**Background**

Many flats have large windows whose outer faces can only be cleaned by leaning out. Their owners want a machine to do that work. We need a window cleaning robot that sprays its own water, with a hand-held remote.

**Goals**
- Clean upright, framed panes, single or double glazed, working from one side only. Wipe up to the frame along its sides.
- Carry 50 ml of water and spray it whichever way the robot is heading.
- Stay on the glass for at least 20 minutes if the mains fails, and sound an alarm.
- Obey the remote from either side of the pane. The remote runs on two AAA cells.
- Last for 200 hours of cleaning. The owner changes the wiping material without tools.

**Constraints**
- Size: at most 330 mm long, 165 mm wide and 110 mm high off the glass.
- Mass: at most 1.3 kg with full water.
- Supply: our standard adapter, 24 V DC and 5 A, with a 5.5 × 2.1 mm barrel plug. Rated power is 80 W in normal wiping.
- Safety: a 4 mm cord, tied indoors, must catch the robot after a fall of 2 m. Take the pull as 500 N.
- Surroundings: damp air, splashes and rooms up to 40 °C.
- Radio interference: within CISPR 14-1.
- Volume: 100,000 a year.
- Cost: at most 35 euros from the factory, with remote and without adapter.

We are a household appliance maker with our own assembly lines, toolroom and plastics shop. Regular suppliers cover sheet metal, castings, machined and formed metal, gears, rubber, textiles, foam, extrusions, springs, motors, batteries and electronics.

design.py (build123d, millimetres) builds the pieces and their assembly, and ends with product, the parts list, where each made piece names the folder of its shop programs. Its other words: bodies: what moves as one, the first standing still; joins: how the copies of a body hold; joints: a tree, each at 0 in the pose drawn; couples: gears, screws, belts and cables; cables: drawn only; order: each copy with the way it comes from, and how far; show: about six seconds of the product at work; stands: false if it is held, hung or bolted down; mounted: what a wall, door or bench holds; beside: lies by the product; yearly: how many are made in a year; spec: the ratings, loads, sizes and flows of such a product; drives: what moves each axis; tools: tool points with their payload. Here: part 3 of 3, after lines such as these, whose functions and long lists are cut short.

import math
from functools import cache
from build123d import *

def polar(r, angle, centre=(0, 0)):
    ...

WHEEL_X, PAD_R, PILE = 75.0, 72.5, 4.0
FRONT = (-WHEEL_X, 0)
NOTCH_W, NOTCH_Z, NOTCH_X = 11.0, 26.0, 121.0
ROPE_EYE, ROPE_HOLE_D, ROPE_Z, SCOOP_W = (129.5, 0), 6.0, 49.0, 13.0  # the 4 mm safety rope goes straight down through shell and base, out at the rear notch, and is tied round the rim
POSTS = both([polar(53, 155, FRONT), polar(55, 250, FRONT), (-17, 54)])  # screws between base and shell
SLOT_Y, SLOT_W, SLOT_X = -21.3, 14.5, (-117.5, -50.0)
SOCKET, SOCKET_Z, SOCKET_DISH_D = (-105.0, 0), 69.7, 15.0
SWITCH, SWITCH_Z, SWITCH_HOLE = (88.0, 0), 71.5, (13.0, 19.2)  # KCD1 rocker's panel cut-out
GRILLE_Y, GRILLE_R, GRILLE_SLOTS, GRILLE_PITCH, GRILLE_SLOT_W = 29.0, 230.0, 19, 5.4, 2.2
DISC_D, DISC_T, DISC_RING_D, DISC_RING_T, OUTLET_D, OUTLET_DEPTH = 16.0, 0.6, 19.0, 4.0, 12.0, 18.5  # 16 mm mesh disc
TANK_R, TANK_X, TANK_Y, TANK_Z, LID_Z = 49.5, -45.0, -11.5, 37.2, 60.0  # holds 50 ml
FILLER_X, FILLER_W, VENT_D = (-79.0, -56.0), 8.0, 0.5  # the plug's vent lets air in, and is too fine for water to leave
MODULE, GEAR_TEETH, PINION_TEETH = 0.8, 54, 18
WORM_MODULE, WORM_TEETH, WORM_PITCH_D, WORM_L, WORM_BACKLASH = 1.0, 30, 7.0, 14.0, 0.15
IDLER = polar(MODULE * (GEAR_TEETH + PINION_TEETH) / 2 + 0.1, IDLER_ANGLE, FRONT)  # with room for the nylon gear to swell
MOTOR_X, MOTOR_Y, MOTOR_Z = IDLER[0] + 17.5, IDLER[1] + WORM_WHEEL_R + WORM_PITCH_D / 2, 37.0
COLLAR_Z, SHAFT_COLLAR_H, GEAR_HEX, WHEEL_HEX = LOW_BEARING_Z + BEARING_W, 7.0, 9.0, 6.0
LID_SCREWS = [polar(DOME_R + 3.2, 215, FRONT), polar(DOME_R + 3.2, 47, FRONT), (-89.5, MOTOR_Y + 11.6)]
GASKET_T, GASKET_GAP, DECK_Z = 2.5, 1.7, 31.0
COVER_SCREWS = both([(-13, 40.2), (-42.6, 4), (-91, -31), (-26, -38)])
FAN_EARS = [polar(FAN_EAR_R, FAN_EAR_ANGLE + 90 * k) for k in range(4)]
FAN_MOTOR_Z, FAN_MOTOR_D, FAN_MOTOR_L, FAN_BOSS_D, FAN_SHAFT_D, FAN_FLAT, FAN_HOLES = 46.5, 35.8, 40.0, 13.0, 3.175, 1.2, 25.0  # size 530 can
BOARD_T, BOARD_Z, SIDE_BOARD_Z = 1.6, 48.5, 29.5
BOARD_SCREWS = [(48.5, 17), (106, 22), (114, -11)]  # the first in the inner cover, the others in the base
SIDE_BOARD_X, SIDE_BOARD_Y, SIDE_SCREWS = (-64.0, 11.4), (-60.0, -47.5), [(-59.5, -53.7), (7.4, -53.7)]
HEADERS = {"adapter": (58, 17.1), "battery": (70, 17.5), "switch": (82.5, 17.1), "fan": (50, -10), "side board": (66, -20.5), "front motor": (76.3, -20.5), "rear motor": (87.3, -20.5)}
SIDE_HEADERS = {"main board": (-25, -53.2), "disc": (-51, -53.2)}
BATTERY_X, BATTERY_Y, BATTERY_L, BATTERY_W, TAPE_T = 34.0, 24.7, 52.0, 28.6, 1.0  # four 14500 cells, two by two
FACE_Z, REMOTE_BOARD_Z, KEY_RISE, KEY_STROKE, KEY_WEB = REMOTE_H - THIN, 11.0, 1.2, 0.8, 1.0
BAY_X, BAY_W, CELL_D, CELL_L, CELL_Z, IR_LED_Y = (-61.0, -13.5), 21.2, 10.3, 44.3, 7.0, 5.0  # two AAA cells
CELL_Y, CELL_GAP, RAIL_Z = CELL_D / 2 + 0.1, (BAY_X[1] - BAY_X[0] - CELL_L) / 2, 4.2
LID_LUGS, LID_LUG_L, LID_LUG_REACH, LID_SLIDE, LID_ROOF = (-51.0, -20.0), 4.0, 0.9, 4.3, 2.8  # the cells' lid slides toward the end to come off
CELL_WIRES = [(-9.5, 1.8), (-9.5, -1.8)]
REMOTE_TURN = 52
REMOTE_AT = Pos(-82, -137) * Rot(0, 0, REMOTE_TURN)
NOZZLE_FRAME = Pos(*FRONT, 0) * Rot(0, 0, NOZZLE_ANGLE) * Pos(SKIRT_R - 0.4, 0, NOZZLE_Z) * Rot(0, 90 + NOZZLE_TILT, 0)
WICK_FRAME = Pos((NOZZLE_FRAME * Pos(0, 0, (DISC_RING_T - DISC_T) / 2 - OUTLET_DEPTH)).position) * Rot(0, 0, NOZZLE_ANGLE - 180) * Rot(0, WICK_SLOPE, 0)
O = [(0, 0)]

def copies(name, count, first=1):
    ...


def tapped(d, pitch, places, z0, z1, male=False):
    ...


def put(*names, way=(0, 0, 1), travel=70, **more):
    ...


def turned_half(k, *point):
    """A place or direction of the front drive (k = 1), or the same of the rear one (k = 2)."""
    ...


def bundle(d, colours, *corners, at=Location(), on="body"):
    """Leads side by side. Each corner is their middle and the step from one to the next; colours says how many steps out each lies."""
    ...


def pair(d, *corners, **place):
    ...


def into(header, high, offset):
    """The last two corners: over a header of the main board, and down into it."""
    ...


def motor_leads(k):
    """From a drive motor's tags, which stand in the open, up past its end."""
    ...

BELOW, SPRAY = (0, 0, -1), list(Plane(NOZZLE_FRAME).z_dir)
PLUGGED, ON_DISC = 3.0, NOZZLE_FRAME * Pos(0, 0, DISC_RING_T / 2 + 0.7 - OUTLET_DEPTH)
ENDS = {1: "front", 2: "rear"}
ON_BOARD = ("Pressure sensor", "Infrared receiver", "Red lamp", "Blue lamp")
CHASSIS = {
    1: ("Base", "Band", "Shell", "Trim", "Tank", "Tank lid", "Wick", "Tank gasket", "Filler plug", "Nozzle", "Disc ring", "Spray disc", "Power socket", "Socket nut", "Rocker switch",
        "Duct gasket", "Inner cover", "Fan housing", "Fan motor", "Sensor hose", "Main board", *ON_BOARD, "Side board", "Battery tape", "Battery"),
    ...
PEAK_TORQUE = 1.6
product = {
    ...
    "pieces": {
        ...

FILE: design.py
        # drawn flat, at its fitted height
        "Wave washer": {"bought": "wave washer 12.5 x 15.7 for a 688 bearing, 1.5 high, 30 N at 0.8", "finish": "steel", "material": "spring steel", "grams": 0.1},
        "Sensor hose": {"bought": "silicone tube 2.5 x 4.5", "finish": "white rubber", "material": "silicone", "grams": 0.5},
        "Pressure sensor": {"bought": "pressure sensor XGZP6859D, -10 kPa", "finish": "black plastic", "material": "PPS", "grams": 0.5},
        "Infrared receiver": {"bought": "infrared receiver TSOP38238, looking upward in a 16 mm holder", "finish": "black plastic", "material": "epoxy", "grams": 0.7},
        **{f"{colour} lamp": {"bought": f"LED 3 mm, {colour.lower()}, on a 15 mm spacer", "finish": f"{colour.lower()} plastic", "material": "epoxy", "grams": 0.3} for colour in ("Red", "Blue")},
        "Battery": {"bought": "lithium-ion pack 4S 14.8 V 800 mAh, 2 A, with protection board and thermistor", "finish": "#1560d8 plastic", "material": "lithium-ion cells", "grams": 85},
        "Spray disc": {"bought": "ultrasonic mesh atomiser disc 16 mm, 110 kHz, 1.5 W", "finish": "stainless steel", "material": "stainless steel 316", "grams": 1},
        "Power socket": {"bought": "DC panel socket 5.5 x 2.1 with threaded collar, 24 V 5 A", "finish": "chrome", "material": "brass", "grams": 4, "threads": tapped(8, 0.75, O, 0, 7, True)},
        "Socket nut": {"bought": "slotted round nut M8 x 0.75", "finish": "chrome", "material": "brass", "grams": 0.6, "threads": tapped(8, 0.75, O, 0, 1.6)},
        "Rocker switch": {"bought": "rocker switch KCD1, 24 V 6 A", "finish": "black plastic", "material": "PA6", "grams": 4},
        "Infrared lamp": {"bought": "infrared LED 3 mm, 940 nm", "finish": "clear", "material": "epoxy", "grams": 0.1},
        "Cell": {"bought": "CELL AAA"},
        "Impeller clip": {"bought": "DIN6799 2.3"},
        # The machine screws of motors and wheels have a locking patch on their threads, which their names cannot say
        "Motor screw": {"bought": "ISO7045 M2.5x4"},
        "Fan screw": {"bought": "ISO7045 M3x6"},
        "Wheel screw": {"bought": "ISO7045 M3x8"},
        "Wheel washer": {"bought": "ISO7089 M3"},
        **{f"{name} screw": {"bought": "TAPPING 2.9x9.5"} for name in ("Cover", "Lid", "Housing", "Board", "Tank", "Grille", "Shell")},
        "Remote screw": {"bought": "TAPPING 2.2x6.5"},
    },
    "bodies": {
        **{f"{end} wheel": [f"{name}-{k}" for name in ("Wheel", "Wheel hub", "Wheel shaft", "Output gear", "Wheel washer", "Wheel screw", "Cleaning ring", "Cloth", "Bearing inner")] + [f"Bearing inner-{k + 2}"] for k, end in ENDS.items()},
        **{f"{end} idler": [f"Worm wheel-{k}"] for k, end in ENDS.items()},
        **{f"{end} worm": [f"{name}-{k}" for name in ("Worm", "Drive rotor", "Worm bearing inner", "Worm clip")] for k, end in ENDS.items()},
        "body": [name for count, pieces in CHASSIS.items() for piece in pieces for name in copies(piece, count)],
        "fan": ["Fan rotor-1", "Impeller-1", "Impeller shroud-1", "Impeller clip-1"],
    },
    "joins": [
        ["Trim-1", "Shell-1", "glue"],
        ["Tank lid-1", "Tank-1", "weld"],  # ultrasonic
        ["Impeller shroud-1", "Impeller-1", "weld"],  # ultrasonic
        ["Impeller-1", "Fan rotor-1", "press"],
        ["Filler plug-1", "Tank lid-1", "press"],
        ["Disc ring-1", "Tank-1", "press"],
        ["Nozzle-1", "Shell-1", "snap"],
        ["Rocker switch-1", "Shell-1", "snap"],
        ["Receiver window-1", "Shell-1", "glue"],
        ["Receiver window-2", "Base-1", "glue"],
        ["Wick-1", "Tank lid-1", "press"],
        ["Sensor hose-1", "Inner cover-1", "press"],
        ["Sensor hose-1", "Pressure sensor-1", "press"],
        *[[f"{name}-1", "Main board-1", "solder"] for name in ON_BOARD],
        ["Battery tape-1", "Inner cover-1", "glue"],  # self-adhesive
        ["Battery-1", "Battery tape-1", "glue"],
        *[[f"{a}-{k}", b.replace("#", str(k)), how] for k in ENDS for a, b, how in (
            ("Worm", "Drive rotor-#", "press"), ("Bearing outer", "Base-1", "press"), ("Wheel seal", "Base-1", "press"),
            ("Wheel", "Wheel hub-#", "overmould"), ("Cleaning ring", "Wheel-#", "snap"))],
        *[[f"Bearing outer-{k + 2}", f"Gear lid-{k}", "press"] for k in ENDS],
        ["Cell lid-1", "Remote case-1", "snap"],  # its lugs carry it, and its pip keeps it from sliding
        ["Infrared lamp-1", "Remote board-1", "solder"],
    ],
    "joints": [
        {"name": "front wheel", "type": "hinge", "on": "front wheel", "moves": "body", "at": [-WHEEL_X, 0, COLLAR_Z], "axis": [0, 0, -1]},
        {"name": "rear wheel", "type": "hinge", "on": "body", "moves": "rear wheel", "at": [WHEEL_X, 0, COLLAR_Z], "axis": [0, 0, 1]},
        *[joint for k, end in ENDS.items() for joint in (
            {"name": f"{end} idler", "type": "hinge", "on": "body", "moves": f"{end} idler", "at": turned_half(k, *IDLER, MOTOR_Z), "axis": [0, 0, 1]},
            {"name": f"{end} worm", "type": "hinge", "on": "body", "moves": f"{end} worm", "at": turned_half(k, MOTOR_X, MOTOR_Y, MOTOR_Z), "axis": turned_half(k, 1, 0, 0)})],
        {"name": "fan", "type": "hinge", "on": "body", "moves": "fan", "at": [0, 0, FAN_MOTOR_Z], "axis": [0, 0, 1]},
    ],
    "couples": [couple for k, end in ENDS.items() for couple in (
        {"follows": f"{end} idler", "drive": f"{end} wheel", "ratio": -GEAR_TEETH / PINION_TEETH, "between": [f"Worm wheel-{k}", f"Output gear-{k}"]},
        {"follows": f"{end} worm", "drive": f"{end} idler", "ratio": WORM_TEETH, "between": [f"Worm-{k}", f"Worm wheel-{k}"]})],
    # Wheels: 25 mN m x 90 x 0.51 (greased worm 0.57 at a friction of 0.1, spur gears 0.95, bearings 0.95) = 1.15 N m at 70 rpm; the drivers' limit of 1.3 A gives the peak.
    # On an upright pane, a swing from level asks for 0.8 N m for the weight, 0.06 for the seal and 0.05 to speed up; wiping with 28 N at a radius of 57 mm and a friction of 0.6 asks
    #   for 0.96 + 0.06. On glass that drags more, the controller lowers the suction and so keeps the same grip. A wheel at rest is held by its worm and its shorted motor.
    "drives": [
        *[{"joint": f"{end} wheel", "by": [f"Drive motor-{k}", f"Drive rotor-{k}"], "rated": 1.15, "peak": PEAK_TORQUE, "speed": 420} for k, end in ENDS.items()],
        {"joint": "fan", "by": ["Fan motor-1", "Fan rotor-1"], "rated": 0.017, "peak": 0.023, "speed": 138000},
    ],
    "tools": [{"on": "Cloth-2", "at": [WHEEL_X, 0, 0], "payload_kg": 0.05}],

    # Rails: 24 V 5 A from the adapter (socket > J1 > 6.3 A fuse > D1 and D11); 14.8 V 2 A from the pack (J2, with its thermistor > 3 A fuse > D2), which U5 charges at 0.25 A up to 16.8 V,
    #   in about four hours and only between cleanings. The diodes join the two ahead of the rocker switch (J3), which cuts every drive. 3.3 V 0.1 A from U4 for controller and sensors, also while the robot
    #   is off and charging; the side board makes its own 3.3 V. The remote runs on 3 V from two AAA cells.
    # All at their ratings, fan 54 W, wheels 48, charger 5, disc 1.5, logic and diode 2.5, take 111 W of the adapter's 120. At work one wheel wipes, the other only creeps and the charger rests; the fan yields what the wheels take above 22 W: 80 W.
    #   A wheel that the frame stalls takes 11 W, as its bridge chops.
    # Fan, 18 V 3 A, which U10 measures and U9 limits to 4 A: Q1 > J4 > pair to its tags. When the mains fails, wheels and spray halt and the controller holds the fan at 22 W, or 1.5 kPa:
    #   with the alarm that is 1.6 A, so that 20 minutes take 83 % of a pack that is a fifth worn.
    # Wheel motors, 1 A and 1.3 A peak: U2 > J5 and U3 > J6 > pairs to their tags; no brakes or encoders. The frame is felt when a shunt, R3 or R4, shows the limit and the gyroscope no swing.
    # Spray disc and lower receiver: 0.35 A fuse > J7 > five-way ribbon > side board, whose U1 > J2 > pair to the disc. Gyroscope and accelerometer U6, pressure sensor U7, upper receiver U8, lamps and
    #   sounder are on the main board. The remote's stop key halts wheels and spray, and leaves the fan running.
    #   Below three quarters of the set suction the controller halts the wheels and sounds the alarm.
    # Adapter, switch and fan have plugs of three series, JST VH, Micro-Fit and Mini-Fit Jr, so that none fits another's header.
    # The leads to the shell have loops, so that it lifts far enough to unplug them. Each lead is drawn into its keyed header without the plug's housing
    "cables": [
        *pair(1.6, ((*SOCKET, SOCKET_Z - 11.8), (0, 2, 0)), ((*SOCKET, 49.5), (0, 2, 0)), ((-60, 8, 49.5), (0, 0.9, 0)), ((-40, 12, 52), (-0.4, 0.9, 0)), ((-16, 28, 52), (-0.3, 0.9, 0)),
              ((15, 28, 52), (0.3, 0.9, 0)), ((30.5, 17, 52), (0.3, 0.9, 0)), ((36, 19.5, 69), (0, 0.9, 0)), ((*HEADERS["adapter"], 69), (-1.3, 0.9, 0)), into("adapter", 69, (-1.98, 0, 0))[1]),
        *pair(1.6, ((SWITCH[0] - 2, 0, SWITCH_Z - 14.5), (0, 3.5, 0)), ((73, 0, SWITCH_Z - 14.5), (0, 2, 0)), ((73, 0, 73.5), (0, 1, 0)), ((60, 0, 74), (1, 1, 0)), ((60, 13, 74.5), (1, -1, 0)),
              ((*HEADERS["switch"], 70), (-1.5, -1, 0)), into("switch", 70, (-1.5, 0, 0))[1]),
        *pair(1.6, ((1, 0, FAN_MOTOR_Z + FAN_MOTOR_L + 1.8), (0, 0.36 * FAN_MOTOR_D, 0)), ((21, 0, FAN_MOTOR_Z + FAN_MOTOR_L + 1.8), (0, 8, 0)), *into("fan", 72, (0, 2.75, 0))),
        *bundle(1.3, {"red": 1, "yellow": 0, "black": -1}, *(((HEADERS["battery"][0], BATTERY_Y + 9, z), (2.5, 0, 0)) for z in (DECK_Z + TAPE_T + BATTERY_W, 66)), *into("battery", 66, (2.5, 0, 0))),
        *pair(1.2, *motor_leads(1), ((-14, 30, 57), (0, 0.65, 0)), ((14, 27, 57), (0.3, 0.65, 0)), ((30, 8, 57), (0.5, 0.5, 0)), ((42, -3, 65), (0, 0.65, 0)), ((60, -3, 65), (0.3, 0.65, 0)), *into("front motor", 65, (1, 0, 0))),
        *pair(1.2, *motor_leads(2), ((70, -30, 57), (-0.3, 0.65, 0)), *into("rear motor", 63, (-1, 0, 0))),
        *bundle(1.0, {"red": 2, "black": 1, "white": 0, "blue": -1, "yellow": -2},
                ((*SIDE_HEADERS["main board"], SIDE_BOARD_Z + BOARD_T + PLUGGED), (2, 0, 0)), ((*SIDE_HEADERS["main board"], 46), (1.1, 0, 0)), ((-12, -35, 52), (0.6, -0.9, 0)), ((14, -29, 52), (0.3, -1, 0)),
                ((32, -19, 52), (0.3, -1, 0)), ((42, -20.5, 62), (0, -1, 0)), ((*HEADERS["side board"], 62), (-1.5, -0.8, 0)), into("side board", 62, (-2, 0, 0))[1]),
        *pair(0.8, *(((ON_DISC * Pos(0, r, 0)).position, (0, 0, 0.45)) for r in (6.5, 13)), *(((*polar(50.7, angle, FRONT), 47.8), (0, 0, 0.45)) for angle in (246, 254)), ((-76, -52, 47.8), (0, 0, 0.45)),
              ((-36, -53, 47.8), (0.45, 0, 0.45)), ((-36, -53, 41.5), (0.45, 0, -0.45)), ((*SIDE_HEADERS["disc"], 41.5), (1, 0, -0.45)), ((*SIDE_HEADERS["disc"], SIDE_BOARD_Z + BOARD_T + PLUGGED), (1, 0, 0))),
        *pair(0.8, ((BAY_X[1], 0, CELL_Z + 3.2), (0, CELL_Y, 0)), *(((CELL_WIRES[0][0], 0, z), (0, CELL_WIRES[0][1], 0)) for z in (CELL_Z + 1.6, REMOTE_BOARD_Z + 0.9)), at=REMOTE_AT, on="front wheel"),
    ],
    "order": [
        put("Base-1"),
        put("Receiver window-2", copies("Wheel seal", 2), way=BELOW, travel=20),
        put(copies("Bearing outer", 2), copies("Bearing inner", 2), copies("Idler pin", 2), travel=30),
        put(copies("Wheel shaft", 2), travel=40),
        put(copies("Output gear", 2), travel=30),
        put("Duct gasket-1", travel=30),
        *[step for k, end in ENDS.items() for step in (
            {"group": f"{end} motor", "steps": [  # the motor comes with its leads and plug
                put(f"Drive motor-{k}", f"Drive rotor-{k}"),
                *[put(names, way=turned_half(k, -1, 0, 0), travel=40)
                  for names in (f"Motor plate-{k}", copies("Motor screw", 2, 2 * k - 1), f"Worm-{k}", [f"Worm bearing outer-{k}", f"Worm bearing inner-{k}"])],
                put(f"Worm clip-{k}", way=BELOW, travel=10),
                put(f"Worm wheel-{k}", way=turned_half(k, 0, -1, 0), travel=10)]},  # worm and wheel are lowered in mesh, as their teeth slant
            put(f"@{end} motor", travel=40))],
        put(copies("Bearing outer", 2, 3), copies("Bearing inner", 2, 3), travel=20),
        put(copies("Wave washer", 2), travel=20),
        put(copies("Gear lid", 2), travel=40),  # each over 3 g of synthetic gear grease
        put(copies("Lid screw", 2 * len(LID_SCREWS)), travel=35),
        put("Inner cover-1", travel=40),
        put(copies("Cover screw", len(COVER_SCREWS)), travel=35),
        {"group": "impeller", "steps": [put("Impeller-1"), put("Impeller shroud-1", way=BELOW, travel=15)]},
        {"group": "fan", "steps": [put("Fan housing-1"), put("Fan motor-1", "Fan rotor-1", travel=35), put(copies("Fan screw", 2), way=BELOW, travel=25), put("@impeller", way=BELOW, travel=20),
                                   {"put": ["Impeller clip-1"], "path": [[-5, 0, 0], [0, 0, -15]]}]},
        put("@fan", travel=30),
        put(copies("Housing screw", len(FAN_EARS)), travel=35),
        {"group": "main board", "steps": [put("Main board-1"), put([f"{name}-1" for name in ON_BOARD], travel=10)]},
        put("@main board", travel=40),
        put("Side board-1", "Battery tape-1", travel=40),
        put(copies("Board screw", len(BOARD_SCREWS + SIDE_SCREWS)), "Battery-1", travel=40),
        put("Sensor hose-1", travel=15),
        put("Band-1"),
        {"group": "atomiser", "steps": [put("Disc ring-1"), put("Spray disc-1", way=SPRAY, travel=10)]},
        {"group": "tank", "steps": [
            put("Tank-1"),
            {"put": ["Wick-1"], "path": [list(Plane(WICK_FRAME).x_dir * 2.5), [0, 0, 25]]},
            put("Tank lid-1", travel=25),
            put("Tank gasket-1", travel=30),
            put("@atomiser", way=SPRAY, travel=15)]},
        {"group": "top", "steps": [
            put("Shell-1"),
            put("Trim-1"),
            put("Grille-1", way=(0, -1, 0), travel=50),
            put("Grille-2", way=(0, 1, 0), travel=50),
            put(copies("Grille screw", 4), "Power socket-1", way=BELOW, travel=45),
            put("Socket nut-1", "Rocker switch-1", "Receiver window-1", travel=35),
            put("@tank", way=BELOW, travel=55),
            put(copies("Tank screw", 2), way=BELOW, travel=40),
            put("Nozzle-1", way=SPRAY, travel=30),
            put("Filler plug-1", travel=25)]},
        put("@top"),
        put(copies("Shell screw", len(POSTS)), way=BELOW, travel=40),
        *[step for k, end in ENDS.items() for step in (
            {"group": f"{end} wheel", "steps": [put(f"Wheel hub-{k}"), put(f"Wheel-{k}", travel=25)]},
            put(f"@{end} wheel", way=BELOW, travel=25))],
        *[put(copies(name, 2), way=BELOW, travel=25) for name in ("Wheel washer", "Wheel screw")],
        *[step for k, end in ENDS.items() for step in (
            {"group": f"{end} pad", "steps": [put(f"Cleaning ring-{k}"), put(f"Cloth-{k}", way=BELOW, travel=25)]},
            put(f"@{end} pad", way=BELOW, travel=25))],
        {"group": "remote board", "steps": [put("Remote board-1"), put("Infrared lamp-1", way=BELOW, travel=10)]},
        {"group": "remote", "steps": [
            put("Remote case-1"),
            put("Bridge contact-1", copies("Cell contact", 2), travel=20),
            *[put(name, travel=20) for name in ("@remote board", "Keypad-1", "Remote face-1")],
            put(copies("Remote screw", 2), "Cell-1", way=BELOW, travel=20),
            put("Cell-2", way=BELOW, travel=20),
            {"put": ["Cell lid-1"], "path": [[*polar(-LID_SLIDE, REMOTE_TURN), 0], [0, 0, -15]]}]},
        put("@remote", travel=30),
    ],
    "stands": False,
    "mounted": ["Cloth-1"],  # nothing is bolted: suction holds both pads to the pane, with 28 N each
    "beside": ["Remote case-1"],
    "show": [
        {"move": {"fan": 1080}, "seconds": 1, "steady": True},
        {"move": {"fan": 2880, "front wheel": -30, "rear wheel": -450}, "seconds": 1.25, "steady": True},
        {"move": {"fan": 4680, "front wheel": 10, "rear wheel": -900}, "seconds": 1.25, "steady": True},
        {"move": {"fan": 6480, "front wheel": -30, "rear wheel": -1350}, "seconds": 1.25, "steady": True},
        {"move": {"fan": 8280, "front wheel": 0, "rear wheel": -1800}, "seconds": 1.25, "steady": True},
    ],
    "spec": {
        "size": [295, None, 95],
        "grams": 1050, "volts": 24, "watts": 80,
        "flows": [
            # the air is 0.028 bar below the room's pressure, not above it
            *[{"of": "air", "bar": 0.028, "in": turned_half(k, -WHEEL_X, 40, PILE + 1.5), "out": turned_half(k, 0, -GRILLE_Y - 2, 76)} for k in ENDS],
            {"of": "water", "bar": 0, "in": [sum(FILLER_X) / 2, SLOT_Y, LID_Z], "out": list((NOZZLE_FRAME * Pos(0, 0, -OUTLET_DEPTH)).position)},
        ],
        "loads": [
            *[{"joint": f"{end} wheel", "newton_metres": PEAK_TORQUE} for end in ENDS.values()],
            # a fall of 2 m into the safety rope, 500 N, which the two ends of its loop share
            *[{"on": name, "newtons": 250, "way": [1, 0, 0], "at": [ROPE_EYE[0] + ROPE_HOLE_D / 2, 0, z]} for name, z in (("Base-1", NOTCH_Z + 1), ("Shell-1", ROPE_Z - 1))],
        ],
    },
}
